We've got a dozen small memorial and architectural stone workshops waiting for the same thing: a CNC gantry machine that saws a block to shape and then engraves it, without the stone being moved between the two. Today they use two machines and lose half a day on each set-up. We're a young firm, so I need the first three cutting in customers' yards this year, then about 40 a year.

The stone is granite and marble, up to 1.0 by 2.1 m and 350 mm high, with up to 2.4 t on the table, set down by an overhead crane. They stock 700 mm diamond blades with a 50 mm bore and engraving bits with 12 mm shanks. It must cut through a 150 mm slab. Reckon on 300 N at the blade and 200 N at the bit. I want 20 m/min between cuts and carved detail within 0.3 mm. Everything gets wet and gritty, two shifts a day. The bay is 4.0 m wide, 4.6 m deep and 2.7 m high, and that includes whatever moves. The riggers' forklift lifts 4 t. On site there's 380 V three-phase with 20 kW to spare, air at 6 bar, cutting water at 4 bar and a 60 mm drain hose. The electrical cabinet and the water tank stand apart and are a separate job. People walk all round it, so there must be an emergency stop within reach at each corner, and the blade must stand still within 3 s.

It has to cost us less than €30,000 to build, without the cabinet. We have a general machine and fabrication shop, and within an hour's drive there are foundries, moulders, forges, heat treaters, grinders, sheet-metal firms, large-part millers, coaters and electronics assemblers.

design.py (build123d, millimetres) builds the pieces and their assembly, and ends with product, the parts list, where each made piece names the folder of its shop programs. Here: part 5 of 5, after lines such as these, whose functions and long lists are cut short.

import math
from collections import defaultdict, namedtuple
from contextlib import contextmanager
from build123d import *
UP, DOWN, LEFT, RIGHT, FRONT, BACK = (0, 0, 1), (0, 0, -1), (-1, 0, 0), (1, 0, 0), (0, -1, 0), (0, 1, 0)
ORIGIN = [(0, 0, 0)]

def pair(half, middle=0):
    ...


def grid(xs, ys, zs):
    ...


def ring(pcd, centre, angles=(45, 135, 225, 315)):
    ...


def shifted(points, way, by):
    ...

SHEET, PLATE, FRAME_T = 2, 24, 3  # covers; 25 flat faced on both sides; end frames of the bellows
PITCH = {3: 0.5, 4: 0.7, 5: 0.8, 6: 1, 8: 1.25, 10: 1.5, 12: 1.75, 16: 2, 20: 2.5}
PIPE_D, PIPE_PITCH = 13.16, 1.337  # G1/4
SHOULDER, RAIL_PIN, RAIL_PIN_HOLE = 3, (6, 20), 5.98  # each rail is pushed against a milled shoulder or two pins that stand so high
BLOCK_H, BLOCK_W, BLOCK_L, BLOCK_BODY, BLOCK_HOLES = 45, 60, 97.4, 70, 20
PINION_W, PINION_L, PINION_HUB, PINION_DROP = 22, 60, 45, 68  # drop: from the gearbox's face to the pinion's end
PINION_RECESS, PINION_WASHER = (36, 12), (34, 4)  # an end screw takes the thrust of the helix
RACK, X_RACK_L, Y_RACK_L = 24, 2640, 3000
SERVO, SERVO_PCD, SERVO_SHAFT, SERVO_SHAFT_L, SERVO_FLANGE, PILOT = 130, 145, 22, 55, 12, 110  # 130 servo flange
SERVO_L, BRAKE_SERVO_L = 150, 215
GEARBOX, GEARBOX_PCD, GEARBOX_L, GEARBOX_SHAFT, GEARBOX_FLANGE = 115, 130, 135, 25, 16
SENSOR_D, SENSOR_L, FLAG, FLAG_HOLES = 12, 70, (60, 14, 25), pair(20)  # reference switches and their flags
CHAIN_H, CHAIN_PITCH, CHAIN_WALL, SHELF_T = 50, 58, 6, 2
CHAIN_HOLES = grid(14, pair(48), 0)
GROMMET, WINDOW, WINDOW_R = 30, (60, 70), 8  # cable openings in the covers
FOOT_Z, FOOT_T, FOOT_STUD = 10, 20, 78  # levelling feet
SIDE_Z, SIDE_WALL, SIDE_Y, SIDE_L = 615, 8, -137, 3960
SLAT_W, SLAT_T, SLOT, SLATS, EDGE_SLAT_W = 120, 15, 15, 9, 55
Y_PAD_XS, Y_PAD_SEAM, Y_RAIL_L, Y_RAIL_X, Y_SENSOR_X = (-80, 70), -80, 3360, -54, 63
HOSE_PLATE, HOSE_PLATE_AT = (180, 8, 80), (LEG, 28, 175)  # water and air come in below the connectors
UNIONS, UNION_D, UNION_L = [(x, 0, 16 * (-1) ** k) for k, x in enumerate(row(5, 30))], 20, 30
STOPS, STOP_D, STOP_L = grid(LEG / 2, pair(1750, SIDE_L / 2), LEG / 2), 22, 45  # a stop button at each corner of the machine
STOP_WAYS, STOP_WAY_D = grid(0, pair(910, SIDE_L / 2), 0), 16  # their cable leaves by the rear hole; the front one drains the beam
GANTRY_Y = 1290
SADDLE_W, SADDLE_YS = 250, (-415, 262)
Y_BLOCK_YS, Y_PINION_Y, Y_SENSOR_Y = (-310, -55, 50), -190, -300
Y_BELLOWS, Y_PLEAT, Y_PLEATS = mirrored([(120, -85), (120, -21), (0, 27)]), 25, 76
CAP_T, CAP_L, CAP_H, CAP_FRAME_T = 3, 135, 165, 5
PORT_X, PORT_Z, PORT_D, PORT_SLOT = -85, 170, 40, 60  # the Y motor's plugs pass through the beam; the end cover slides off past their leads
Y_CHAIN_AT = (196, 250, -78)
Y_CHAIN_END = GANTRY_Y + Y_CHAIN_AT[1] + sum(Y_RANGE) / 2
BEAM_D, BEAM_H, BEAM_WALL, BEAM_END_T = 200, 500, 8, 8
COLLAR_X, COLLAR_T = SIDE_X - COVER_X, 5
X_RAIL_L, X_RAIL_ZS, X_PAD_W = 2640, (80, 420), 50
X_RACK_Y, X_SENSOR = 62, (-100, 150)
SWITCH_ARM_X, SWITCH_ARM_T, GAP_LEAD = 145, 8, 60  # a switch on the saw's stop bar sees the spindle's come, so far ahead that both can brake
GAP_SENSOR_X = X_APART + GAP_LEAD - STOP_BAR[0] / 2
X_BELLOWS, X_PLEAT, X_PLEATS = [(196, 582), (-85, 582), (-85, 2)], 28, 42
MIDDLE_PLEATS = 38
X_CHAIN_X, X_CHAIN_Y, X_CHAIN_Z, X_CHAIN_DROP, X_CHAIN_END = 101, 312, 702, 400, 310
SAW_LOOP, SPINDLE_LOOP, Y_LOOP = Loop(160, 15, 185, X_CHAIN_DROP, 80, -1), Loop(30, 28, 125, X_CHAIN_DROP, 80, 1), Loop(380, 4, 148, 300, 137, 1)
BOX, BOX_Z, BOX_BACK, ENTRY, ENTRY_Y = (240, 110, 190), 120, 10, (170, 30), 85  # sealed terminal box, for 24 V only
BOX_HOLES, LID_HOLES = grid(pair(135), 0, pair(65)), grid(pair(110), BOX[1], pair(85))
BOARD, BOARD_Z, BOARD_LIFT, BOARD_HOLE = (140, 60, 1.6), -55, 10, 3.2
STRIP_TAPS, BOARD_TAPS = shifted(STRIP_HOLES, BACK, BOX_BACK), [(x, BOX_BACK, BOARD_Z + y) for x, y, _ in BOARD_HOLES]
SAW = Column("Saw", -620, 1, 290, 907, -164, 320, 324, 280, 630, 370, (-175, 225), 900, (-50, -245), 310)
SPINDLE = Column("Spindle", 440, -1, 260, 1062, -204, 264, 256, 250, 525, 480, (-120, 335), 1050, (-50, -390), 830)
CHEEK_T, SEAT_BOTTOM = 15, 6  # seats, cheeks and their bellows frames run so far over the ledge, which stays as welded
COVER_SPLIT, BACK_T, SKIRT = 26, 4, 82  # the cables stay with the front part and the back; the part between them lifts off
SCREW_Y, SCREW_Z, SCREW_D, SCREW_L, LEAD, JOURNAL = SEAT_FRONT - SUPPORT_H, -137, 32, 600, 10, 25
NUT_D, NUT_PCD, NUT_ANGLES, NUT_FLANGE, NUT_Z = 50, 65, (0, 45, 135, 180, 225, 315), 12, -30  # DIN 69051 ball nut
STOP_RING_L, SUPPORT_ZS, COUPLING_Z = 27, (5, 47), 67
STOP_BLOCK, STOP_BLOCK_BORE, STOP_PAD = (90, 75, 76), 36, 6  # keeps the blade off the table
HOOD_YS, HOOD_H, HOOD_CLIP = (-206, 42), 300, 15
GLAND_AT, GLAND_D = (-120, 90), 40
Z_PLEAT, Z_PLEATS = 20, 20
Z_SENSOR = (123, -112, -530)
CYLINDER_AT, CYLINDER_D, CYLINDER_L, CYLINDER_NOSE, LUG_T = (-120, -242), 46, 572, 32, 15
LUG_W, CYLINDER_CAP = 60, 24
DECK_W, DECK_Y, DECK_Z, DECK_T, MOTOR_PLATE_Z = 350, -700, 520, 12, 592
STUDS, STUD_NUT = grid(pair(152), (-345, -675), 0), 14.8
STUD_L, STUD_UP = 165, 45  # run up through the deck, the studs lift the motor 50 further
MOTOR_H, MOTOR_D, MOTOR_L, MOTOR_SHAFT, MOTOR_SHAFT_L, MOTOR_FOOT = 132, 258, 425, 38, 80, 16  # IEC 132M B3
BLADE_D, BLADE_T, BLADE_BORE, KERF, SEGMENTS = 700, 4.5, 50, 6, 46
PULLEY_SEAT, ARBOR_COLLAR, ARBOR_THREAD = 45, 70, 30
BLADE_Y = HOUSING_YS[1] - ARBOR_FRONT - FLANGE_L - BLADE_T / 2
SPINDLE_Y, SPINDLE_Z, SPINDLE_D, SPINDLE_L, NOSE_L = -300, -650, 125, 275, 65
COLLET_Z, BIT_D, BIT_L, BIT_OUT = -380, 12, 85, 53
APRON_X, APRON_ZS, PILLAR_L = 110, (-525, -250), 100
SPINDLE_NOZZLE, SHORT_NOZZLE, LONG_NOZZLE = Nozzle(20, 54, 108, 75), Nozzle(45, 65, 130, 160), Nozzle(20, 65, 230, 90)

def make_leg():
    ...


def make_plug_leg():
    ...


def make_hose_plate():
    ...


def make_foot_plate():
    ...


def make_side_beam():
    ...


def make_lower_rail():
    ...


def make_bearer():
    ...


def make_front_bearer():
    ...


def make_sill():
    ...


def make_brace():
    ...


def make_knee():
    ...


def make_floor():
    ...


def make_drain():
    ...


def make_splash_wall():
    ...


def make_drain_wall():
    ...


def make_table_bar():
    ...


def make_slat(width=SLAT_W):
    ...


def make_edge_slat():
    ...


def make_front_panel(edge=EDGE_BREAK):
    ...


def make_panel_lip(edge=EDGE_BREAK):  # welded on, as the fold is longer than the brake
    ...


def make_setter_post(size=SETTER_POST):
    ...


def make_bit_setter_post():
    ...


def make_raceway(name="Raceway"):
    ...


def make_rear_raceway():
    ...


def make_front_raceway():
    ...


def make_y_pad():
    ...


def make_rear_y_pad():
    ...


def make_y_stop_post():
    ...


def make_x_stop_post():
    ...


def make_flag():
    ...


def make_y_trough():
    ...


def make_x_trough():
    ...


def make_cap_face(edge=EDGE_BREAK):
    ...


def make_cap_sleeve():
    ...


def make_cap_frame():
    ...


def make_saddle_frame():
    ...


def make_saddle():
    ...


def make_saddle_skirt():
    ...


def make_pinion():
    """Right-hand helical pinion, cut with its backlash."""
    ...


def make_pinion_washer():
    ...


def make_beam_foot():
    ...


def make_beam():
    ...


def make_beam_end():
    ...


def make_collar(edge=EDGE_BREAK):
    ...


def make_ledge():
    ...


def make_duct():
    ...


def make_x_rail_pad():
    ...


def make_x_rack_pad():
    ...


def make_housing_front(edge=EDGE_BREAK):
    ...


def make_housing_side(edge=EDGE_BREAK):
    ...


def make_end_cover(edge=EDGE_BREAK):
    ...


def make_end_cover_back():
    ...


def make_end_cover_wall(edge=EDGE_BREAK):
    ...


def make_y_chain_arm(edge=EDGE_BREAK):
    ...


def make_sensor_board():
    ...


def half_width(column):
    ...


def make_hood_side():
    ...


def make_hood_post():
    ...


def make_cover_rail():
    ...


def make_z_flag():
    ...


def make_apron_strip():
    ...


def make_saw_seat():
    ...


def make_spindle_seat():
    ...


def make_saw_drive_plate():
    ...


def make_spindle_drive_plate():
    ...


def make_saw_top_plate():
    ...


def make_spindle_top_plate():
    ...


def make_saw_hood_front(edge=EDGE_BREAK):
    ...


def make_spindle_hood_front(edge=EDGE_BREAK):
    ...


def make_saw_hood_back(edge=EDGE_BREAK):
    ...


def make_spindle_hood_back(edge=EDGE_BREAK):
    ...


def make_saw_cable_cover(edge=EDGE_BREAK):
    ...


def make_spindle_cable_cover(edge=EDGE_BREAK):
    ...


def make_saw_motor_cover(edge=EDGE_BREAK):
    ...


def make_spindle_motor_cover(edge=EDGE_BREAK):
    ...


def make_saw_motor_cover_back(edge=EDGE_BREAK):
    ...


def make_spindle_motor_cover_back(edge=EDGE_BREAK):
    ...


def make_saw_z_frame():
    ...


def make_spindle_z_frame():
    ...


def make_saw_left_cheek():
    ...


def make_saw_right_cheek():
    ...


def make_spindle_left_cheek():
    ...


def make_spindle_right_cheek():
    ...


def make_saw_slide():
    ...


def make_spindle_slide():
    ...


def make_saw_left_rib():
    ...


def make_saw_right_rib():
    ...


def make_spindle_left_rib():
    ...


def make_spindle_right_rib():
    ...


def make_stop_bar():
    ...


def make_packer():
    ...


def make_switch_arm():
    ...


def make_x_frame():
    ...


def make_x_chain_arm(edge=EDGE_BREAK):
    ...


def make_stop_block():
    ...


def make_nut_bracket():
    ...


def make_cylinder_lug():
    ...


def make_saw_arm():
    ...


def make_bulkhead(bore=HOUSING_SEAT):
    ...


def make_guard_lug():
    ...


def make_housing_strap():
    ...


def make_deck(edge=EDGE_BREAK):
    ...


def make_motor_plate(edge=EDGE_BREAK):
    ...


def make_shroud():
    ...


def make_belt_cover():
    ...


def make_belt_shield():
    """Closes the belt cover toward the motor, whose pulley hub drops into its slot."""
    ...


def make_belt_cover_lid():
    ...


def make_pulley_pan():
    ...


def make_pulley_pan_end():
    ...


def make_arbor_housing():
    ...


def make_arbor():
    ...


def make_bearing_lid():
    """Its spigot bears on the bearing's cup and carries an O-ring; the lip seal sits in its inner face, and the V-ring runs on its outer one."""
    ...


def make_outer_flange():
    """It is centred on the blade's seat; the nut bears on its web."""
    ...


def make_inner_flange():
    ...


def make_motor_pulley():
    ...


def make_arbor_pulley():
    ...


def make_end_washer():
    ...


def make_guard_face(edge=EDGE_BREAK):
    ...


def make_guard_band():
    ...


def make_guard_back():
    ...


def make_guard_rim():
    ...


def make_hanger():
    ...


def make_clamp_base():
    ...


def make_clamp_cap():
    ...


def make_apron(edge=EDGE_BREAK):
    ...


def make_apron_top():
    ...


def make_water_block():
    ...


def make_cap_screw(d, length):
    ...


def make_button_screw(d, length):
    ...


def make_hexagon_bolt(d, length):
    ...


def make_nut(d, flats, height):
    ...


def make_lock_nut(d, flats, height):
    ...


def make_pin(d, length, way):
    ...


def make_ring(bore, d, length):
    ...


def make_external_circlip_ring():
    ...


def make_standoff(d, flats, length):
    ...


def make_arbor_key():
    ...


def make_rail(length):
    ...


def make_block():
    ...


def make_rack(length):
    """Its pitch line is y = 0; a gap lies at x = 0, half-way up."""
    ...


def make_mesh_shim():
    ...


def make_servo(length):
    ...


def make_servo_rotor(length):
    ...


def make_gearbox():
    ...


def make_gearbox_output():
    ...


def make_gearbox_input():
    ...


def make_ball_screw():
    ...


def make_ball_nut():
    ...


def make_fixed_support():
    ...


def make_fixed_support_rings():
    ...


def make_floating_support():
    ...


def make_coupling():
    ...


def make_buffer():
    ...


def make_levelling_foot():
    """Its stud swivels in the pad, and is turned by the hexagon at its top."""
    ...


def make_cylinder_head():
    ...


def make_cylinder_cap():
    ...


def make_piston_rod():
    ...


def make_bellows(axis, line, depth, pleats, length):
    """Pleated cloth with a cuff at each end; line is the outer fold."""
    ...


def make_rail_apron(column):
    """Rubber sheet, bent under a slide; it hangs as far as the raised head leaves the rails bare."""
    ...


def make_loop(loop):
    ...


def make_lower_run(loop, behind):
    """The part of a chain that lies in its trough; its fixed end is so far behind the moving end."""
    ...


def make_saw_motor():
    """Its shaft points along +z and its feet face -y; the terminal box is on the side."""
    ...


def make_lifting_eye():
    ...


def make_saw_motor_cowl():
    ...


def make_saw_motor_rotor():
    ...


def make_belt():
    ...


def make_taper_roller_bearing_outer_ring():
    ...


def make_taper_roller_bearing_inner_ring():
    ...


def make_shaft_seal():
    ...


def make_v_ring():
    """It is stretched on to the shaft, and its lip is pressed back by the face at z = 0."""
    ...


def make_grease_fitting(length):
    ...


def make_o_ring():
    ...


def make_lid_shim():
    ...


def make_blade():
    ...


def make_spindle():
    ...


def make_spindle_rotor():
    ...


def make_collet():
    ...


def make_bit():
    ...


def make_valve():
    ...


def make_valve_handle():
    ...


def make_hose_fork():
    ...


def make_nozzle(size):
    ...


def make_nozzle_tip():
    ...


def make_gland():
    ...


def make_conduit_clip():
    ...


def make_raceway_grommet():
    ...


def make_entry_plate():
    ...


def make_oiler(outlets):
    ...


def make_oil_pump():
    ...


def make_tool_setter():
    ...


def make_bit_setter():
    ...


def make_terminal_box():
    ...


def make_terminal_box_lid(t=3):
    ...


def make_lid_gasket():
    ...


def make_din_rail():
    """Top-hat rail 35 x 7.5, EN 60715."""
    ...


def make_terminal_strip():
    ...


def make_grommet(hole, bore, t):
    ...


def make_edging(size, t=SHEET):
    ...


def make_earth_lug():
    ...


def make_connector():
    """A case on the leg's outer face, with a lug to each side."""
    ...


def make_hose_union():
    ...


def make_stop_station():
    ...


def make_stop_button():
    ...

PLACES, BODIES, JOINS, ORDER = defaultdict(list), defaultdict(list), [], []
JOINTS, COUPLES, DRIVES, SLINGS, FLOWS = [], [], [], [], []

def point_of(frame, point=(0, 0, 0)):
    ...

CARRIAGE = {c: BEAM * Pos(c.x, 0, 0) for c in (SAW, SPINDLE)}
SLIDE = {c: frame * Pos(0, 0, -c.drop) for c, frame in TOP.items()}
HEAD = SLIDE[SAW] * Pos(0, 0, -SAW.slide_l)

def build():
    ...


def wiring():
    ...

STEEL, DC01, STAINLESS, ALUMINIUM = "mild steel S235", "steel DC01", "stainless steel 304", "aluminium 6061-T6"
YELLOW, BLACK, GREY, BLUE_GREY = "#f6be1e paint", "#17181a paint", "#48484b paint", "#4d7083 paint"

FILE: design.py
MADE = {
    (STEEL, BLACK): "Leg, Plug leg, Foot plate, Side beam, Lower rail, Bearer, Front bearer, Sill, Brace, Knee, Drain, Table bar, Setter post, Bit setter post, Hose plate, Y stop post, Y trough, X trough, "
                    "Cap frame, Saddle frame, X frame, Saw Z frame, Spindle Z frame, Y chain arm, X chain arm, Saw slide, Cylinder lug, Raceway, Rear raceway, Front raceway, "
                    "Saw left rib, Saw right rib, Spindle left rib, Spindle right rib, Hanger",
    (STEEL, GREY): "Floor, Splash wall, Drain wall, Saw arm, Guard lug, Bulkhead, Housing strap, Deck, Belt shield",
    (STEEL, "#8f8f8d paint"): "Slat, Edge slat",
    (STEEL, YELLOW): "Beam, Beam foot, Beam end, Collar, Ledge, Duct, X stop post, Saw seat, Saw left cheek, Saw right cheek, Saw top plate, "
                     "Spindle slide, Hood post, Saw motor cover back, Spindle motor cover back",
    (STEEL, "steel"): "Y pad, Rear Y pad, X rail pad, X rack pad",
    (STEEL, "blackened steel"): "Saddle, Stop bar, Packer, Switch arm, Stop block, Nut bracket",
    (STEEL, "zinc steel"): "Motor plate, End washer, Pinion washer, Cover rail, Flag, Z flag",
    (DC01, YELLOW): "Cap face, Cap sleeve, Housing front, Housing side, End cover, End cover wall, End cover back, Saw hood front, Saw hood back, Spindle hood front, Spindle hood back, "
                    "Hood side, Saw motor cover, Saw cable cover, Spindle motor cover, Spindle cable cover, Apron, Apron top",
    (DC01, BLACK): "Belt cover, Belt cover lid, Pulley pan, Pulley pan end",
    (DC01, GREY): "Saddle skirt",
    (STAINLESS, "stainless steel"): "Front panel, Panel lip, Shroud, Guard face, Guard band, Guard rim, Guard back, Apron strip",
    (ALUMINIUM, YELLOW): "Spindle seat, Spindle left cheek, Spindle right cheek, Spindle top plate, Saw drive plate, Spindle drive plate",
    (ALUMINIUM, "aluminium"): "Clamp base, Clamp cap, Water block",
    ("alloy steel 42CrMo4", "steel"): "Arbor, Pinion",
    ("steel C45", "zinc steel"): "Arbor housing, Bearing lid, Inner flange, Outer flange",
    ("cast iron", "blackened steel"): "Motor pulley, Arbor pulley",
    ("FR4", "green plastic"): "Sensor board",
}
SCREW_STANDARDS = {"Cap screw": "ISO4762", "Stainless cap screw": "ISO4762", "Button screw": "ISO7380", "Hexagon bolt": "ISO4017"}


def threads(points, way, d, depth, pitch=None, male=False):
    return [{"male": male, "d": d, "pitch": pitch or PITCH[d], "from": list(a), "to": list(b)} for a, b in zip(points, shifted(points, way, depth))]


def part(material, finish, grams, *tapped, **words):
    return {"material": material, "finish": finish, "grams": grams, **({"threads": sum(tapped, [])} if tapped else {}), **words}


def unit(sold_as, parts):
    return {name: {"bought": sold_as, **words} for name, words in parts.items()}

def parts_list():
    pieces = {name: {"folder": name.lower().replace(" ", "_"), "material": material, "finish": finish} for (material, finish), names in MADE.items() for name in names.split(", ")}
    for name in PLACES:
        kind, _, size = name.rpartition(" ")
        if kind in SCREW_STANDARDS:
            pieces[name] = {"bought": f"{SCREW_STANDARDS[kind]} {size}", **({"material": STAINLESS, "finish": "stainless steel"} if kind[0] in "SB" else {"finish": "zinc steel"})}
    for name, standard in {"Lock nut M10": "ISO7040 M10", "Nut M16": "ISO4032 M16", "Sensor nut": "ISO4035 M12x1", "Rod nut": "ISO4035 M12", "Stud": f"ROD M16x{STUD_L}", "Dowel": "ISO2338 10x40",
                           "Rail pin": "ISO2338 6x20", "Nut M20": "ISO4032 M20", "Earth screw": "ISO4762 M6x10"}.items():
        pieces[name] = {"bought": standard, "finish": "zinc steel"}
    for name, tapped in {"Saddle": threads([(Y_SENSOR_X, Y_SENSOR_Y, 0)], DOWN, SENSOR_D, PLATE, 1), "Deck": threads([(*CYLINDER_AT, 0)], DOWN, 12, DECK_T),
                         "Switch arm": threads([(GAP_SENSOR_X - SWITCH_ARM_X, 0, 0)], UP, SENSOR_D, SWITCH_ARM_T, 1), "Hose plate": threads(UNIONS, FRONT, UNION_D, HOSE_PLATE[1], 1.5),
                         "Foot plate": threads(ORIGIN, UP, 20, FOOT_T)}.items():
        pieces[name]["threads"] = tapped
    for c in CARRIAGE:
        pieces[f"{c.name} drive plate"]["threads"] = threads([(c.side * X_SENSOR[0], X_SENSOR[1], 0)], DOWN, SENSOR_D, PLATE, 1)
        pieces[f"{c.name} right cheek"]["threads"] = threads([(0, Z_SENSOR[1], c.top + Z_SENSOR[2])], LEFT, SENSOR_D, CHEEK_T, 1)
    for name, standard in {"Lock nut M5": "ISO7040 M5", "Weld nut": "ISO4032 M8", "Weld nut M6": "ISO4032 M6"}.items():
        pieces[name] = {"bought": standard, "material": STAINLESS, "finish": "stainless steel"}
    pieces["O-ring"] = {"bought": "ORING 105x2.5", "material": "rubber NBR", "finish": "black rubber"}
    for axis, length in (("Y", Y_RAIL_L), ("X", X_RAIL_L), ("Z1", SAW.rail), ("Z2", SPINDLE.rail)):
        pieces |= unit(f"profile rail and carriage 30, standard, {length} long, 38.7 kN", {
            f"{axis} rail": part("bearing steel", "ground steel", round(4.47 * length)),
            f"{axis} block": part("bearing steel", "ground steel", 880, threads(grid(pair(BLOCK_HOLES), pair(BLOCK_HOLES), BLOCK_H), DOWN, 8, 12))})
    for name, grams in (("Y front", 1500), ("Y rear", 1500), ("X left", 2400), ("X middle", 2400), ("X right", 2400), ("Saw Z", 350), ("Spindle Z", 300)):
        pieces |= unit(f"pleated way cover of coated fabric, made to measure, {name}", {f"{name} bellows": part("fabric", "black fabric", grams)})
    inserts = threads(shifted(CHAIN_HOLES, UP, CHAIN_H / 2), DOWN, 6, CHAIN_WALL), threads(shifted(CHAIN_HOLES, DOWN, CHAIN_H / 2), UP, 6, CHAIN_WALL)
    for name, loop, grams in (("Y", Y_LOOP, 2100), ("Saw", SAW_LOOP, 1500), ("Spindle", SPINDLE_LOOP, 1500)):
        pieces |= unit(f"cable drag chain 38 x {loop.width - 2 * CHAIN_WALL} with shelves and end connectors, {name}", {f"{name} chain{end}": part("PA6-GF30", "black plastic", grams, *inserts) for end in ("", " loop")})
    pipe = threads(ORIGIN, UP, PIPE_D, 10, PIPE_PITCH, True)
    for name, length in (("Spindle", 300), ("Short", 430), ("Long", 440)):
        pieces |= unit(f"jointed coolant hose G1/4, {length} long, with round nozzle 6", {f"{name} nozzle": part("acetal (POM)", "#2440b4 plastic", 40, pipe), f"{name} nozzle tip": part("acetal (POM)", "#f07a28 plastic", 3)})
    return (pieces
            | unit("helical rack, module 2, 24 x 24, 2640 long, left hand 19.53 deg, hardened", {"Rack": part("steel C45", "blackened steel", 10600)})
            | unit("helical rack, module 2, 24 x 24, 3000 long, left hand 19.53 deg, hardened", {"Y rack": part("steel C45", "blackened steel", 12050)})
            | unit("laminated peel shim 260 x 24 x 2, four holes", {"Mesh shim": part(STAINLESS, "stainless steel", 47)})
            | unit("AC servo motor 130 flange, 850 W, 5.4 N m, 1500 rpm, 380 V 3.5 A, with encoder", {"Servo": part("aluminium", "black paint", 4600), "Servo rotor": part("steel", "steel", 2000)})
            | unit("AC servo motor 130 flange, 1.3 kW, 8.3 N m, 1500 rpm, 380 V 5.4 A, with encoder and 24 V spring brake 19.6 N m", {
                "Brake servo": part("aluminium", "black paint", 6800), "Brake servo rotor": part("steel", "steel", 3000)})
            | unit("planetary gearbox 115, 10:1, 120 N m, with clamp hub and tapped flange", {
                "Gearbox": part("steel", "aluminium", 4200, threads(ring(SERVO_PCD, (0, 0, GEARBOX_L)), DOWN, 8, 18), threads(ring(GEARBOX_PCD, (0, 0, 0)), UP, 8, GEARBOX_FLANGE)),
                "Gearbox output": part("steel", "steel", 1900, threads([(0, 0, PINION_RECESS[1] + 1 - PINION_DROP)], UP, 10, 22)), "Gearbox input": part("steel", "steel", 500)})
            | unit("ball screw and nut 32 x 10, thread 600 long, 47.1 kN", {
                "Ball screw": part("bearing steel", "bright steel", 3900, threads([(0, 0, 47)], UP, JOURNAL, 18, 1.5, True)), "Ball nut": part("bearing steel", "grey steel", 935)})
            | unit("fixed support unit BK25 with two 7205 angular contact bearings", {"Fixed support": part("steel", "blackened steel", 2200), "Fixed support rings": part("bearing steel", "ground steel", 200)})
            | unit("floating support unit BF25 with a 6205 bearing", {"Floating support": part("steel", "blackened steel", 1400), "Floating support ring": part("bearing steel", "ground steel", 70)})
            | unit("bearing lock nut M25 x 1.5", {"Screw lock nut": part("steel", "blackened steel", 60, threads(ORIGIN, UP, JOURNAL, 15, 1.5))})
            | unit("jaw coupling 55 x 74, clamp hubs 20 and 22 with keyways, 60 N m", {"Coupling": part("aluminium", "aluminium", 350)})
            | unit("polyurethane buffer ring 42 x 50 x 27", {"Stop ring": part("TPU", "black rubber", 20)})
            | unit("polyurethane buffer washer 34 x 50 x 6, 90 Shore A", {"Stop pad": part("TPU", "black rubber", 8)})
            | unit("shaft circlip DIN 471 25 x 1.2, groove 23.9 x 1.3", {"Circlip": part("spring steel", "blackened steel", 1.8)})
            | unit("wedge lock washer pair M10", {"Lock washer M10": part("steel", "zinc steel", 2)})
            | unit("wedge lock washer pair M12", {"Lock washer M12": part("steel", "zinc steel", 3)})
            | unit("push-in Y connector for 12 hose, with lugs, 10 bar", {"Hose fork": part("PBT-GF30", "black plastic", 25)})
            | unit("push-in Y connector from 16 to two 12 hoses, with lugs, 10 bar", {"Saw hose fork": part("PBT-GF30", "black plastic", 28)})
            | unit("bulkhead hose union M20 x 1.5, for hoses of 8 to 16", {"Hose union": part("brass", "brass", 100, threads(ORIGIN, DOWN, UNION_D, 12, 1.5, True))})
            | unit("saddle clip for 32 conduit", {"Conduit clip": part(STAINLESS, "stainless steel", 38)})
            | unit("rubber apron 3 thick, 220 wide, 125 drop, three holes", {"Saw rail apron": part("rubber NBR", "black rubber", 120, flexible=True)})
            | unit("rubber apron 3 thick, 220 wide, 75 drop, three holes", {"Spindle rail apron": part("rubber NBR", "black rubber", 79, flexible=True)})
            | unit("ribbed rubber end grommet for 20 x 20 x 2 tube, 7 cable", {"Raceway grommet": part("rubber EPDM", "black rubber", 5)})
            | unit("rubber edge grommet for a 60 x 70 opening, 4 mm panel", {"Plate grommet": part("rubber", "black rubber", 6, flexible=True)})
            | unit("polyurethane buffer 30 x 20, 90 Shore A, stud M8 x 18", {"Buffer": part("TPU", "black rubber", 32, threads(ORIGIN, DOWN, 8, 18, male=True))})
            | unit("swivel levelling foot M20, pad 100, 30 kN", {"Levelling foot": part("steel", "zinc steel", 700, threads([(0, 0, FOOT_Z - 2)], UP, 20, FOOT_STUD - FOOT_Z + 2, male=True))})
            | unit("round air cylinder 40 x 450, 630 N pull at 6 bar", {
                "Cylinder head": part("aluminium", "black paint", 130, threads(ORIGIN, DOWN, CYLINDER_NOSE, 27, 2, True)), "Cylinder barrel": part("aluminium", "aluminium", 580),
                "Cylinder cap": part("aluminium", "black paint", 110), "Piston rod": part("steel C45", "chrome", 1250, threads([(0, 0, -DECK_T)], UP, 12, 26, male=True))})
            | unit("mounting nut M32 x 2", {"Cylinder nut": part("steel", "zinc steel", 50, threads(ORIGIN, UP, CYLINDER_NOSE, 10, 2))})
            | unit("IEC foot motor 132M B3, 7.5 kW, 1450 rpm, 380 V 15 A, with thermal contact", {
                "Saw motor": part("aluminium", BLUE_GREY, 35955), "Saw motor cowl": part("mild steel", "#6f95a8 paint", 1590), "Lifting eye": part("steel", "zinc steel", 85),
                "Saw motor rotor": part("steel C45", "steel", 15370, threads([(0, 0, MOTOR_SHAFT_L)], DOWN, 12, 28))})
            | unit("cogged V-belt BX73, 17 x 11, inside length 1854", {"Belt": part("rubber", "black rubber", 350, flexible=True)})
            | unit("taper roller bearing 30212, 60 x 110 x 23.75", {"Bearing cup": part("bearing steel 100Cr6", "ground steel", 290), "Bearing cone": part("bearing steel 100Cr6", "ground steel", 590)})
            | unit("laminated peel shim 111 x 135 x 1.5, six holes", {"Lid shim": part(STAINLESS, "stainless steel", 36)})
            | unit("rotary shaft seal 60 x 80 x 8, type AS with dust lip, nbr", {"Shaft seal": part("rubber NBR", "black rubber", 28)})
            | unit("V-ring seal VA 60, nbr", {"V-ring": part("rubber NBR", "black rubber", 6)})
            | unit("grease nipple DIN 71412 A M6", {"Grease nipple": part(STAINLESS, "stainless steel", 3, threads(ORIGIN, DOWN, 6, 5.5, male=True))})
            | unit("grease relief fitting M6, opens at 0.3 bar", {"Relief valve": part(STAINLESS, "stainless steel", 3, threads(ORIGIN, DOWN, 6, 5.5, male=True))})
            | unit("parallel key DIN 6885 A 14 x 9 x 40", {"Arbor key": part("steel C45", "steel", 36)})
            | unit("segmented diamond saw blade 700 x 6 x 50, for granite", {"Blade": part("steel", "bright steel", 13300)})
            | unit("hexagon nut M30 x 2 left-hand, ISO 8673", {"Blade nut": part("steel", "zinc steel", 230, threads(ORIGIN, UP, ARBOR_THREAD, 25.6, 2))})
            | unit("water-cooled spindle motor 125 mm, 5.5 kW, 380 V 11 A, 18000 to 24000 rpm, ER25", {
                "Spindle": part(STAINLESS, "chrome", 18000), "Spindle rotor": part("steel", "steel", 5000, threads([(0, 0, COLLET_Z + 6)], UP, 32, 18, 1.5, True))})
            | unit("ER25 collet 12 mm with clamp nut", {"Collet": part("spring steel", "bright steel", 150, threads([(0, 0, 5)], UP, 32, 15, 1.5))})
            | unit("sintered diamond engraving bit, shank 12", {"Engraving bit": part("steel", "brass", 60)})
            | unit("mini ball valve G1/4 with union nut for 12 hose, 15 bar", {
                "Valve": part("brass", "chrome", 70, threads(ORIGIN, DOWN, PIPE_D, 10, PIPE_PITCH, True)), "Valve handle": part("PA6", "#1c55c8 plastic", 8)})
            | unit("conduit fitting M40 x 1.5 for 32 conduit", {"Conduit gland": part("PA6", "black plastic", 30, threads(ORIGIN, DOWN, GLAND_D, 12, 1.5, True))})
            | unit("lock nut M40 x 1.5", {"Gland nut": part("PA6", "black plastic", 8, threads(ORIGIN, UP, GLAND_D, 7, 1.5))})
            | unit("hexagon standoff M5 x 100, male to female", {"Apron pillar": part("steel", "zinc steel", 42, threads(ORIGIN, DOWN, 5, 10, male=True), threads([(0, 0, PILLAR_L)], DOWN, 5, 10))})
            | unit("hexagon standoff M3 x 10, male to female", {"Board standoff": part("brass", "brass", 2, threads(ORIGIN, DOWN, 3, 6, male=True), threads([(0, 0, BOARD_LIFT)], DOWN, 3, 6))})
            | unit("metering oil distributor, three outlets", {"Oil distributor": part("brass", "brass", 70)})
            | unit("metering oil distributor, four outlets", {"Saddle distributor": part("brass", "brass", 85)})
            | unit("metering oil distributor, five outlets", {"Carriage distributor": part("brass", "brass", 105)})
            | unit("automatic oil pump 0.7 L, four outlets, 24 V 20 W", {"Oil pump": part("ABS", "grey plastic", 1400)})
            | unit("inductive proximity sensor M12 x 1, 4 mm range, 24 V, PNP, IP67", {"Proximity switch": part("brass", "white plastic", 35, threads(ORIGIN, UP, SENSOR_D, SENSOR_L, 1, True))})
            | unit("tool length sensor 24 V, IP67", {"Tool setter": part("aluminium", "#8d8a55 paint", 350)})
            | unit("low tool length sensor 24 V, IP67", {"Bit setter": part("aluminium", "black paint", 200)})
            | unit("terminal enclosure 240 x 190 x 110, IP65, with membrane entry plate", {"Entry plate": part("TPE", "black rubber", 90), "Terminal box": part(
                "aluminium", "grey paint", 2100, threads(LID_HOLES, FRONT, 5, 12), threads(STRIP_TAPS, FRONT, 5, BOX_BACK - 2), threads(BOARD_TAPS, FRONT, 3, BOX_BACK - 2))})
            | unit("clear enclosure lid 240 x 190", {"Terminal box lid": part("PC", "clear", 165)})
            | unit("enclosure gasket 240 x 190 x 2", {"Lid gasket": part("rubber EPDM", "black rubber", 16)})
            | unit("DIN rail 35 x 7.5, 190 long", {"DIN rail": part("steel", "zinc steel", 68)})
            | unit("24 terminal blocks with end clamps, 2.5 mm2, 24 A", {"Terminal strip": part("PA6 V0", "grey plastic", 250)})
            | unit("toothed lock washer DIN 6798 A 6.4", {"Toothed washer": part("spring steel", "zinc steel", 0.4)})
            | unit("bare ring terminal 10 mm2, M6", {"Earth lug": part("copper, tinned", "tin", 3.6)})
            | unit("rubber grommet for a 30 mm hole, 30 x 24, 2 mm panel", {"Grommet": part("rubber", "black rubber", 4, flexible=True)})
            | unit("rubber edge grommet for a 60 x 70 opening, 2 mm panel", {"Window grommet": part("rubber", "black rubber", 5, flexible=True)})
            | unit("rubber grommet for a 40 mm hole, 40 x 32, 8 mm panel", {"Port grommet": part("rubber", "black rubber", 9, flexible=True)})
            | unit("rubber grommet for a 16 mm hole, 16 x 7, 8 mm panel", {"Stop grommet": part("rubber", "black rubber", 3, flexible=True)})
            | unit("heavy-duty modular connector, 500 V 35 A, IP65, eight screened motor inserts", {"Connector": part("aluminium", "grey paint", 1300)})
            | unit("heavy-duty modular connector, 24 V 10 A, IP65, six screened encoder inserts and 25 signal pins", {"Signal connector": part("aluminium", "grey paint", 1200)})
            | unit("emergency stop button M22 with lead, 24 V, 2 NC, IP67", {
                "Stop station": part("PC", "yellow plastic", 35, threads(ORIGIN, DOWN, STOP_D, 14, 1.5, True)), "Stop button": part("PC", "red plastic", 25)}))


def placed(name, piece):
    return [place * piece for place in PLACES[name]]


if __name__ == "__main__":
    build()
    assembly = Compound(children=[
        *placed("Saw Z bellows", make_bellows("z", [(x, HOOD_YS[0]) for x in pair(SAW.bellows / 2)], Z_PLEAT, Z_PLEATS, SAW.drop - 2 * FRAME_T)),  # Saw Z bellows
        *placed("Spindle Z bellows", make_bellows("z", [(x, HOOD_YS[0]) for x in pair(SPINDLE.bellows / 2)], Z_PLEAT, Z_PLEATS, SPINDLE.drop - 2 * FRAME_T)),  # Spindle Z bellows
        *placed("X left bellows", make_bellows("x", X_BELLOWS, X_PLEAT, X_PLEATS, COLLAR_X + SAW.x - half_width(SAW) - 2 * FRAME_T)),  # X left bellows
        *placed("X middle bellows", make_bellows("x", X_BELLOWS, X_PLEAT, MIDDLE_PLEATS, SPINDLE.x - SAW.x - half_width(SAW) - half_width(SPINDLE) - 2 * FRAME_T)),  # X middle bellows
        *placed("X right bellows", make_bellows("x", X_BELLOWS, X_PLEAT, X_PLEATS, COLLAR_X - SPINDLE.x - half_width(SPINDLE) - 2 * FRAME_T)),  # X right bellows
        *placed("Y front bellows", make_bellows("y", Y_BELLOWS, Y_PLEAT, Y_PLEATS, GANTRY_Y + SADDLE_YS[0] - SIDE_Y - FRAME_T - CAP_FRAME_T)),  # Y front bellows
        *placed("Y rear bellows", make_bellows("y", Y_BELLOWS, Y_PLEAT, Y_PLEATS, SIDE_Y + SIDE_L - GANTRY_Y - SADDLE_YS[1] - FRAME_T - CAP_FRAME_T)),  # Y rear bellows
        *placed("Foot plate", make_foot_plate()),  # Foot plate
        *placed("Leg", make_leg()),  # Leg
        *placed("Plug leg", make_plug_leg()),  # Plug leg
        *placed("Lower rail", make_lower_rail()),  # Lower rail
        *placed("Front bearer", make_front_bearer()),  # Front bearer
        *placed("Bearer", make_bearer()),  # Bearer
        *placed("Floor", make_floor()),  # Floor
        *placed("Drain", make_drain()),  # Drain
        *placed("Sill", make_sill()),  # Sill
        *placed("Brace", make_brace()),  # Brace
        *placed("Table bar", make_table_bar()),  # Table bar
        *placed("Setter post", make_setter_post()),  # Setter post
        *placed("Bit setter post", make_bit_setter_post()),  # Bit setter post
        *placed("Side beam", make_side_beam()),  # Side beam
        *placed("Knee", make_knee()),  # Knee
        *placed("Splash wall", make_splash_wall()),  # Splash wall
        *placed("Drain wall", make_drain_wall()),  # Drain wall
        *placed("Y pad", make_y_pad()),  # Y pad
        *placed("Rear Y pad", make_rear_y_pad()),  # Rear Y pad
        *placed("Y stop post", make_y_stop_post()),  # Y stop post
        *placed("Y trough", make_y_trough()),  # Y trough
        *placed("Hose plate", make_hose_plate()),  # Hose plate
        *placed("Raceway", make_raceway()),  # Raceway
        *placed("Rear raceway", make_rear_raceway()),  # Rear raceway
        *placed("Front raceway", make_front_raceway()),  # Front raceway
        *placed("Raceway grommet", make_raceway_grommet()),  # Raceway grommet
        *placed("Levelling foot", make_levelling_foot()),  # Levelling foot
        *placed("Nut M20", make_nut(20, 30, 18)),  # Nut M20
        *placed("Buffer", make_buffer()),  # Buffer
        *placed("Slat", make_slat()),  # Slat
        *placed("Edge slat", make_edge_slat()),  # Edge slat
        *placed("Tool setter", make_tool_setter()),  # Tool setter
        *placed("Bit setter", make_bit_setter()),  # Bit setter
        *placed("Y block", make_block()),  # Y block
        *placed("Y rail", make_rail(Y_RAIL_L)),  # Y rail
        *placed("Y rack", make_rack(Y_RACK_L)),  # Y rack
        *placed("Rack", make_rack(X_RACK_L)),  # Rack
        *placed("Flag", make_flag()),  # Flag
        *placed("Saddle", make_saddle()),  # Saddle
        *placed("Saddle distributor", make_oiler(4)),  # Saddle distributor
        *placed("Saddle skirt", make_saddle_skirt()),  # Saddle skirt
        *placed("Gearbox output", make_gearbox_output()),  # Gearbox output
        *placed("Gearbox input", make_gearbox_input()),  # Gearbox input
        *placed("Gearbox", make_gearbox()),  # Gearbox
        *placed("Pinion", make_pinion()),  # Pinion
        *placed("Pinion washer", make_pinion_washer()),  # Pinion washer
        *placed("Lock washer M10", make_ring(10.7, 16.6, 2)),  # Lock washer M10
        *placed("Servo", make_servo(SERVO_L)),  # Servo
        *placed("Servo rotor", make_servo_rotor(SERVO_L)),  # Servo rotor
        *placed("Proximity switch", make_pin(SENSOR_D, SENSOR_L, UP)),  # Proximity switch
        *placed("Sensor nut", make_nut(12, 18, 6)),  # Sensor nut
        *placed("Beam", make_beam()),  # Beam
        *placed("Beam foot", make_beam_foot()),  # Beam foot
        *placed("Beam end", make_beam_end()),  # Beam end
        *placed("Collar", make_collar()),  # Collar
        *placed("Duct", make_duct()),  # Duct
        *placed("X trough", make_x_trough()),  # X trough
        *placed("X stop post", make_x_stop_post()),  # X stop post
        *placed("X rail pad", make_x_rail_pad()),  # X rail pad
        *placed("X rack pad", make_x_rack_pad()),  # X rack pad
        *placed("Ledge", make_ledge()),  # Ledge
        *placed("Dowel", make_pin(10, 40, UP)),  # Dowel
        *placed("X block", make_block()),  # X block
        *placed("X rail", make_rail(X_RAIL_L)),  # X rail
        *placed("Saw seat", make_saw_seat()),  # Saw seat
        *placed("Stop bar", make_stop_bar()),  # Stop bar
        *placed("Packer", make_packer()),  # Packer
        *placed("Switch arm", make_switch_arm()),  # Switch arm
        *placed("Saw drive plate", make_saw_drive_plate()),  # Saw drive plate
        *placed("Carriage distributor", make_oiler(5)),  # Carriage distributor
        *placed("Mesh shim", make_mesh_shim()),  # Mesh shim
        *placed("Rail pin", make_pin(*RAIL_PIN, UP)),  # Rail pin
        *placed("Z1 block", make_block()),  # Z1 block
        *placed("Z2 block", make_block()),  # Z2 block
        *placed("Z1 rail", make_rail(SAW.rail)),  # Z1 rail
        *placed("Z2 rail", make_rail(SPINDLE.rail)),  # Z2 rail
        *placed("Ball screw", make_ball_screw()),  # Ball screw
        *placed("Ball nut", make_ball_nut()),  # Ball nut
        *placed("Nut bracket", make_nut_bracket()),  # Nut bracket
        *placed("Fixed support", make_fixed_support()),  # Fixed support
        *placed("Fixed support rings", make_fixed_support_rings()),  # Fixed support rings
        *placed("Stop ring", make_ring(42, 50, STOP_RING_L)),  # Stop ring
        *placed("Screw lock nut", make_nut(JOURNAL, 35, 15)),  # Screw lock nut
        *placed("Floating support", make_floating_support()),  # Floating support
        *placed("Floating support ring", make_ring(JOURNAL, 39.9, 15)),  # Floating support ring
        *placed("Stop block", make_stop_block()),  # Stop block
        *placed("Stop pad", make_ring(34, NUT_D, STOP_PAD)),  # Stop pad
        *placed("Circlip", make_external_circlip_ring()),  # Circlip
        *placed("Coupling", make_coupling()),  # Coupling
        *placed("Saw left cheek", make_saw_left_cheek()),  # Saw left cheek
        *placed("Saw right cheek", make_saw_right_cheek()),  # Saw right cheek
        *placed("Saw top plate", make_saw_top_plate()),  # Saw top plate
        *placed("Saw Z frame", make_saw_z_frame()),  # Saw Z frame
        *placed("Brake servo", make_servo(BRAKE_SERVO_L)),  # Brake servo
        *placed("Brake servo rotor", make_servo_rotor(BRAKE_SERVO_L)),  # Brake servo rotor
        *placed("Saw left rib", make_saw_left_rib()),  # Saw left rib
        *placed("Saw right rib", make_saw_right_rib()),  # Saw right rib
        *placed("Spindle left rib", make_spindle_left_rib()),  # Spindle left rib
        *placed("Spindle right rib", make_spindle_right_rib()),  # Spindle right rib
        *placed("Saw slide", make_saw_slide()),  # Saw slide
        *placed("Saw arm", make_saw_arm()),  # Saw arm
        *placed("Bulkhead", make_bulkhead()),  # Bulkhead
        *placed("Guard lug", make_guard_lug()),  # Guard lug
        *placed("Deck", make_deck()),  # Deck
        *placed("Saw rail apron", make_rail_apron(SAW)),  # Saw rail apron
        *placed("Spindle rail apron", make_rail_apron(SPINDLE)),  # Spindle rail apron
        *placed("Apron strip", make_apron_strip()),  # Apron strip
        *placed("Z flag", make_z_flag()),  # Z flag
        *placed("Oil distributor", make_oiler(3)),  # Oil distributor
        *placed("Spindle seat", make_spindle_seat()),  # Spindle seat
        *placed("Spindle drive plate", make_spindle_drive_plate()),  # Spindle drive plate
        *placed("Spindle left cheek", make_spindle_left_cheek()),  # Spindle left cheek
        *placed("Spindle right cheek", make_spindle_right_cheek()),  # Spindle right cheek
        *placed("Spindle top plate", make_spindle_top_plate()),  # Spindle top plate
        *placed("Spindle Z frame", make_spindle_z_frame()),  # Spindle Z frame
        *placed("Spindle slide", make_spindle_slide()),  # Spindle slide
        *placed("Arbor", make_arbor()),  # Arbor
        *placed("Bearing cone", make_taper_roller_bearing_inner_ring()),  # Bearing cone
        *placed("Arbor housing", make_arbor_housing()),  # Arbor housing
        *placed("Bearing cup", make_taper_roller_bearing_outer_ring()),  # Bearing cup
        *placed("Bearing lid", make_bearing_lid()),  # Bearing lid
        *placed("Shaft seal", make_shaft_seal()),  # Shaft seal
        *placed("V-ring", make_v_ring()),  # V-ring
        *placed("Grease nipple", make_grease_fitting(11)),  # Grease nipple
        *placed("Relief valve", make_grease_fitting(9)),  # Relief valve
        *placed("Lid shim", make_lid_shim()),  # Lid shim
        *placed("O-ring", make_o_ring()),  # O-ring
        *placed("Arbor key", make_arbor_key()),  # Arbor key
        *placed("Arbor pulley", make_arbor_pulley()),  # Arbor pulley
        *placed("End washer", make_end_washer()),  # End washer
        *placed("Lock washer M12", make_ring(13, 19.5, 2)),  # Lock washer M12
        *placed("Inner flange", make_inner_flange()),  # Inner flange
        *placed("Housing strap", make_housing_strap()),  # Housing strap
        *placed("Belt shield", make_belt_shield()),  # Belt shield
        *placed("Conduit clip", make_conduit_clip()),  # Conduit clip
        *placed("Stud", make_pin(16, STUD_L, DOWN)),  # Stud
        *placed("Nut M16", make_nut(16, 24, STUD_NUT)),  # Nut M16
        *placed("Motor plate", make_motor_plate()),  # Motor plate
        *placed("Earth lug", make_earth_lug()),  # Earth lug
        *placed("Toothed washer", make_ring(6.4, 11, 0.7)),  # Toothed washer
        *placed("Earth screw", make_cap_screw(6, 10)),  # Earth screw
        *placed("Saw motor", make_saw_motor()),  # Saw motor
        *placed("Saw motor cowl", make_saw_motor_cowl()),  # Saw motor cowl
        *placed("Lifting eye", make_lifting_eye()),  # Lifting eye
        *placed("Saw motor rotor", make_saw_motor_rotor()),  # Saw motor rotor
        *placed("Motor pulley", make_motor_pulley()),  # Motor pulley
        *placed("Lock nut M10", make_lock_nut(10, 16, 8.4)),  # Lock nut M10
        *placed("Belt", make_belt()),  # Belt
        *placed("Belt cover", make_belt_cover()),  # Belt cover
        *placed("Belt cover lid", make_belt_cover_lid()),  # Belt cover lid
        *placed("Shroud", make_shroud()),  # Shroud
        *placed("Pulley pan", make_pulley_pan()),  # Pulley pan
        *placed("Pulley pan end", make_pulley_pan_end()),  # Pulley pan end
        *placed("Blade", make_blade()),  # Blade
        *placed("Outer flange", make_outer_flange()),  # Outer flange
        *placed("Blade nut", make_nut(ARBOR_THREAD, 46, 25.6)),  # Blade nut
        *placed("Guard back", make_guard_back()),  # Guard back
        *placed("Weld nut", make_nut(8, 13, 6.8)),  # Weld nut
        *placed("Guard rim", make_guard_rim()),  # Guard rim
        *placed("Guard face", make_guard_face()),  # Guard face
        *placed("Guard band", make_guard_band()),  # Guard band
        *placed("Weld nut M6", make_nut(6, 10, 5.2)),  # Weld nut M6
        *placed("Water block", make_water_block()),  # Water block
        *placed("Valve", make_valve()),  # Valve
        *placed("Valve handle", make_valve_handle()),  # Valve handle
        *placed("Long nozzle", make_nozzle(LONG_NOZZLE)),  # Long nozzle
        *placed("Long nozzle tip", make_nozzle_tip()),  # Long nozzle tip
        *placed("Lock nut M5", make_lock_nut(5, 8, 4.7)),  # Lock nut M5
        *placed("Short nozzle", make_nozzle(SHORT_NOZZLE)),  # Short nozzle
        *placed("Short nozzle tip", make_nozzle_tip()),  # Short nozzle tip
        *placed("Hose fork", make_hose_fork()),  # Hose fork
        *placed("Saw hose fork", make_hose_fork()),  # Saw hose fork
        *placed("Cylinder lug", make_cylinder_lug()),  # Cylinder lug
        *placed("Hanger", make_hanger()),  # Hanger
        *placed("Clamp base", make_clamp_base()),  # Clamp base
        *placed("Spindle", make_spindle()),  # Spindle
        *placed("Spindle rotor", make_spindle_rotor()),  # Spindle rotor
        *placed("Clamp cap", make_clamp_cap()),  # Clamp cap
        *placed("Collet", make_collet()),  # Collet
        *placed("Engraving bit", make_bit()),  # Engraving bit
        *placed("Spindle nozzle", make_nozzle(SPINDLE_NOZZLE)),  # Spindle nozzle
        *placed("Spindle nozzle tip", make_nozzle_tip()),  # Spindle nozzle tip
        *placed("Apron pillar", make_standoff(5, 8, PILLAR_L)),  # Apron pillar
        *placed("Apron", make_apron()),  # Apron
        *placed("Apron top", make_apron_top()),  # Apron top
        *placed("Grommet", make_grommet(GROMMET, 24, SHEET)),  # Grommet
        *placed("Conduit gland", make_gland()),  # Conduit gland
        *placed("Gland nut", make_nut(GLAND_D, 50, 7)),  # Gland nut
        *placed("Terminal box", make_terminal_box()),  # Terminal box
        *placed("Entry plate", make_entry_plate()),  # Entry plate
        *placed("DIN rail", make_din_rail()),  # DIN rail
        *placed("Terminal strip", make_terminal_strip()),  # Terminal strip
        *placed("Board standoff", make_standoff(3, 5.5, BOARD_LIFT)),  # Board standoff
        *placed("Sensor board", make_sensor_board()),  # Sensor board
        *placed("Terminal box lid", make_terminal_box_lid()),  # Terminal box lid
        *placed("Lid gasket", make_lid_gasket()),  # Lid gasket
        *placed("Oil pump", make_oil_pump()),  # Oil pump
        *placed("Connector", make_connector()),  # Connector
        *placed("Signal connector", make_connector()),  # Signal connector
        *placed("Hose union", make_hose_union()),  # Hose union
        *placed("Stop station", make_stop_station()),  # Stop station
        *placed("Stop button", make_stop_button()),  # Stop button
        *placed("Stop grommet", make_grommet(STOP_WAY_D, 7, SIDE_WALL)),  # Stop grommet
        *placed("Y chain arm", make_y_chain_arm()),  # Y chain arm
        *placed("Y chain", make_lower_run(Y_LOOP, Y_CHAIN_END - GANTRY_Y - Y_CHAIN_AT[1])),  # Y chain
        *placed("Y chain loop", make_loop(Y_LOOP)),  # Y chain loop
        *placed("Cover rail", make_cover_rail()),  # Cover rail
        *placed("Saw cable cover", make_saw_cable_cover()),  # Saw cable cover
        *placed("Window grommet", make_edging(WINDOW)),  # Window grommet
        *placed("Saw motor cover back", make_saw_motor_cover_back()),  # Saw motor cover back
        *placed("Plate grommet", make_edging(WINDOW, BACK_T)),  # Plate grommet
        *placed("X chain arm", make_x_chain_arm()),  # X chain arm
        *placed("Saw motor cover", make_saw_motor_cover()),  # Saw motor cover
        *placed("Saw chain", make_lower_run(SAW_LOOP, abs(SAW.x) + X_CHAIN_X - X_CHAIN_END)),  # Saw chain
        *placed("Saw chain loop", make_loop(SAW_LOOP)),  # Saw chain loop
        *placed("Saw hood back", make_saw_hood_back()),  # Saw hood back
        *placed("Hood post", make_hood_post()),  # Hood post
        *placed("Saw hood front", make_saw_hood_front()),  # Saw hood front
        *placed("Hood side", make_hood_side()),  # Hood side
        *placed("Spindle cable cover", make_spindle_cable_cover()),  # Spindle cable cover
        *placed("Spindle motor cover back", make_spindle_motor_cover_back()),  # Spindle motor cover back
        *placed("Spindle motor cover", make_spindle_motor_cover()),  # Spindle motor cover
        *placed("Spindle chain", make_lower_run(SPINDLE_LOOP, abs(SPINDLE.x) + X_CHAIN_X - X_CHAIN_END)),  # Spindle chain
        *placed("Spindle chain loop", make_loop(SPINDLE_LOOP)),  # Spindle chain loop
        *placed("Spindle hood back", make_spindle_hood_back()),  # Spindle hood back
        *placed("Spindle hood front", make_spindle_hood_front()),  # Spindle hood front
        *placed("Rod nut", make_nut(12, 18, 6)),  # Rod nut
        *placed("Cylinder nut", make_nut(CYLINDER_NOSE, 41, 10)),  # Cylinder nut
        *placed("Cylinder head", make_cylinder_head()),  # Cylinder head
        *placed("Cylinder barrel", make_ring(40, CYLINDER_D, CYLINDER_L - 2 * CYLINDER_CAP)),  # Cylinder barrel
        *placed("Cylinder cap", make_cylinder_cap()),  # Cylinder cap
        *placed("Piston rod", make_piston_rod()),  # Piston rod
        *placed("X frame", make_x_frame()),  # X frame
        *placed("Cap face", make_cap_face()),  # Cap face
        *placed("Cap sleeve", make_cap_sleeve()),  # Cap sleeve
        *placed("Cap frame", make_cap_frame()),  # Cap frame
        *placed("Saddle frame", make_saddle_frame()),  # Saddle frame
        *placed("End cover", make_end_cover()),  # End cover
        *placed("End cover wall", make_end_cover_wall()),  # End cover wall
        *placed("End cover back", make_end_cover_back()),  # End cover back
        *placed("Port grommet", make_grommet(PORT_D, 32, BEAM_WALL)),  # Port grommet

        *placed("Housing front", make_housing_front()),  # Housing front
        *placed("Housing side", make_housing_side()),  # Housing side
        *placed("Front panel", make_front_panel()),  # Front panel
        *placed("Panel lip", make_panel_lip()),  # Panel lip
        *placed("Button screw M5x8", make_button_screw(5, 8)),  # Button screw M5x8
        *placed("Button screw M5x10", make_button_screw(5, 10)),  # Button screw M5x10
        *placed("Button screw M5x12", make_button_screw(5, 12)),  # Button screw M5x12
        *placed("Button screw M5x16", make_button_screw(5, 16)),  # Button screw M5x16
        *placed("Button screw M6x10", make_button_screw(6, 10)),  # Button screw M6x10
        *placed("Button screw M6x12", make_button_screw(6, 12)),  # Button screw M6x12
        *placed("Button screw M6x16", make_button_screw(6, 16)),  # Button screw M6x16
        *placed("Button screw M10x20", make_button_screw(10, 20)),  # Button screw M10x20
        *placed("Cap screw M3x6", make_cap_screw(3, 6)),  # Cap screw M3x6
        *placed("Cap screw M4x12", make_cap_screw(4, 12)),  # Cap screw M4x12
        *placed("Cap screw M5x30", make_cap_screw(5, 30)),  # Cap screw M5x30
        *placed("Stainless cap screw M5x35", make_cap_screw(5, 35)),  # Stainless cap screw M5x35
        *placed("Cap screw M6x20", make_cap_screw(6, 20)),  # Cap screw M6x20
        *placed("Cap screw M6x25", make_cap_screw(6, 25)),  # Cap screw M6x25
        *placed("Cap screw M6x30", make_cap_screw(6, 30)),  # Cap screw M6x30
        *placed("Stainless cap screw M8x16", make_cap_screw(8, 16)),  # Stainless cap screw M8x16
        *placed("Stainless cap screw M8x20", make_cap_screw(8, 20)),  # Stainless cap screw M8x20
        *placed("Cap screw M8x25", make_cap_screw(8, 25)),  # Cap screw M8x25
        *placed("Cap screw M8x30", make_cap_screw(8, 30)),  # Cap screw M8x30
        *placed("Cap screw M8x50", make_cap_screw(8, 50)),  # Cap screw M8x50
        *placed("Cap screw M8x60", make_cap_screw(8, 60)),  # Cap screw M8x60
        *placed("Cap screw M8x65", make_cap_screw(8, 65)),  # Cap screw M8x65
        *placed("Cap screw M10x30", make_cap_screw(10, 30)),  # Cap screw M10x30
        *placed("Cap screw M10x80", make_cap_screw(10, 80)),  # Cap screw M10x80
        *placed("Cap screw M12x110", make_cap_screw(12, 110)),  # Cap screw M12x110
        *placed("Hexagon bolt M10x40", make_hexagon_bolt(10, 40)),  # Hexagon bolt M10x40
        *placed("Hexagon bolt M12x30", make_hexagon_bolt(12, 30)),  # Hexagon bolt M12x30
        *placed("Hexagon bolt M12x40", make_hexagon_bolt(12, 40)),  # Hexagon bolt M12x40
    ])

    product = {
        "name": "Stone-cutting CNC gantry with saw and engraving spindle",
        "yearly": 40,
        "pieces": parts_list(),
        "bodies": BODIES,
        "joins": JOINS,
        "joints": JOINTS,
        "couples": COUPLES,
        "drives": DRIVES,
        "slings": SLINGS,
        "tolerances": {"together": [["Saddle", "Beam foot"]]},
        "tools": [{"on": "Blade-1", "at": point_of(HEAD, (0, BLADE_Y, -BLADE_D / 2)), "payload_kg": 30},
                  {"on": "Engraving bit-1", "at": point_of(SLIDE[SPINDLE], (0, SPINDLE_Y, SPINDLE_Z + COLLET_Z - BIT_OUT)), "payload_kg": 20}],
        # Supply: 380 V three-phase, 40 A, to the separate cabinet, whose cables end at the power and the signal connector on the right rear leg.
        #   Four servo drives, 380 V 3.5 A (9 A peak): Y left, Y right, X1, X2; each by its own screened 4 x 1.5 power lead and encoder lead (5 V), unbroken from connector to motor.
        #   Two servo drives, 380 V 5.4 A (14 A peak): Z1, Z2; 4 x 1.5 + 2 x 0.75 for the brake, and an encoder lead.
        #   Inverters with braking resistors: saw motor 380 V 15 A by 4 x 2.5 + thermal contact; spindle 380 V 11 A, up to 400 Hz by 4 x 2.5.
        #   24 V 6 A: two brakes (0.8 A each, by relay), two tool setters, and by the control lead the oil pump (0.9 A) and the sensor board (fused 0.5 A), which feeds seven proximity switches.
        #   The four stop buttons' contacts, in two series, open the cabinet's safety relay: drives and inverters brake to rest (the blade in 2 s), then after 3 s its contactor cuts them all
        #   and both brakes close (stop category 1); the contactor is a no-volt release, and needs a reset after a loss of supply.
        #   The cabinet has a breaker for each drive, the 6 bar air regulator, and the outputs for the pumps of the cutting water (4 bar, 30 L/min at the blade) and of the spindle's clean loop.
        #   When the gap switch trips it brakes both carriages, and lets them close the rest of the way only slowly.
        #   It takes its zero from the loaded stone, keeps the saw parked during engraving, and bars rapid moves of the axes while the saw cuts.
        #   It lets the blade stand out over the front panel only at rest.
        "cables": wiring(),
        "order": ORDER,
        "show": [{"move": {"Y": 350, "X1": -150, "X2": 500, "Z2": 300, "saw": 360}, "seconds": 1.2},
                 {"move": {"Z1": -150, "saw": 1080}, "seconds": 0.7},
                 {"move": {"X1": 950, "saw": 2880}, "seconds": 1.6, "steady": True},
                 {"move": {"Z1": 200, "saw": 3240}, "seconds": 0.6},
                 {"move": {"X1": -350, "X2": -600, "Y": 1500}, "seconds": 1.3},
                 {"move": {"Z2": -90, "spindle": 1080}, "seconds": 0.6},
                 {"move": {"X2": -100, "Y": 1000, "spindle": 3600}, "seconds": 1.2, "steady": True},
                 {"move": {"Y": 0, "X1": 0, "X2": 0, "Z1": 0, "Z2": 0}, "seconds": 1.2}],
        "carries": [{"on": [f"Slat-{k + 1}" for k in range(SLATS)], "newtons": 24000}],
        "spec": {"grams": 3150000, "size": [3560, 3970, 2420], "volts": 380, "watts": 20000, "flows": FLOWS},  # the mass is an estimate, without cabinet and tank
    }
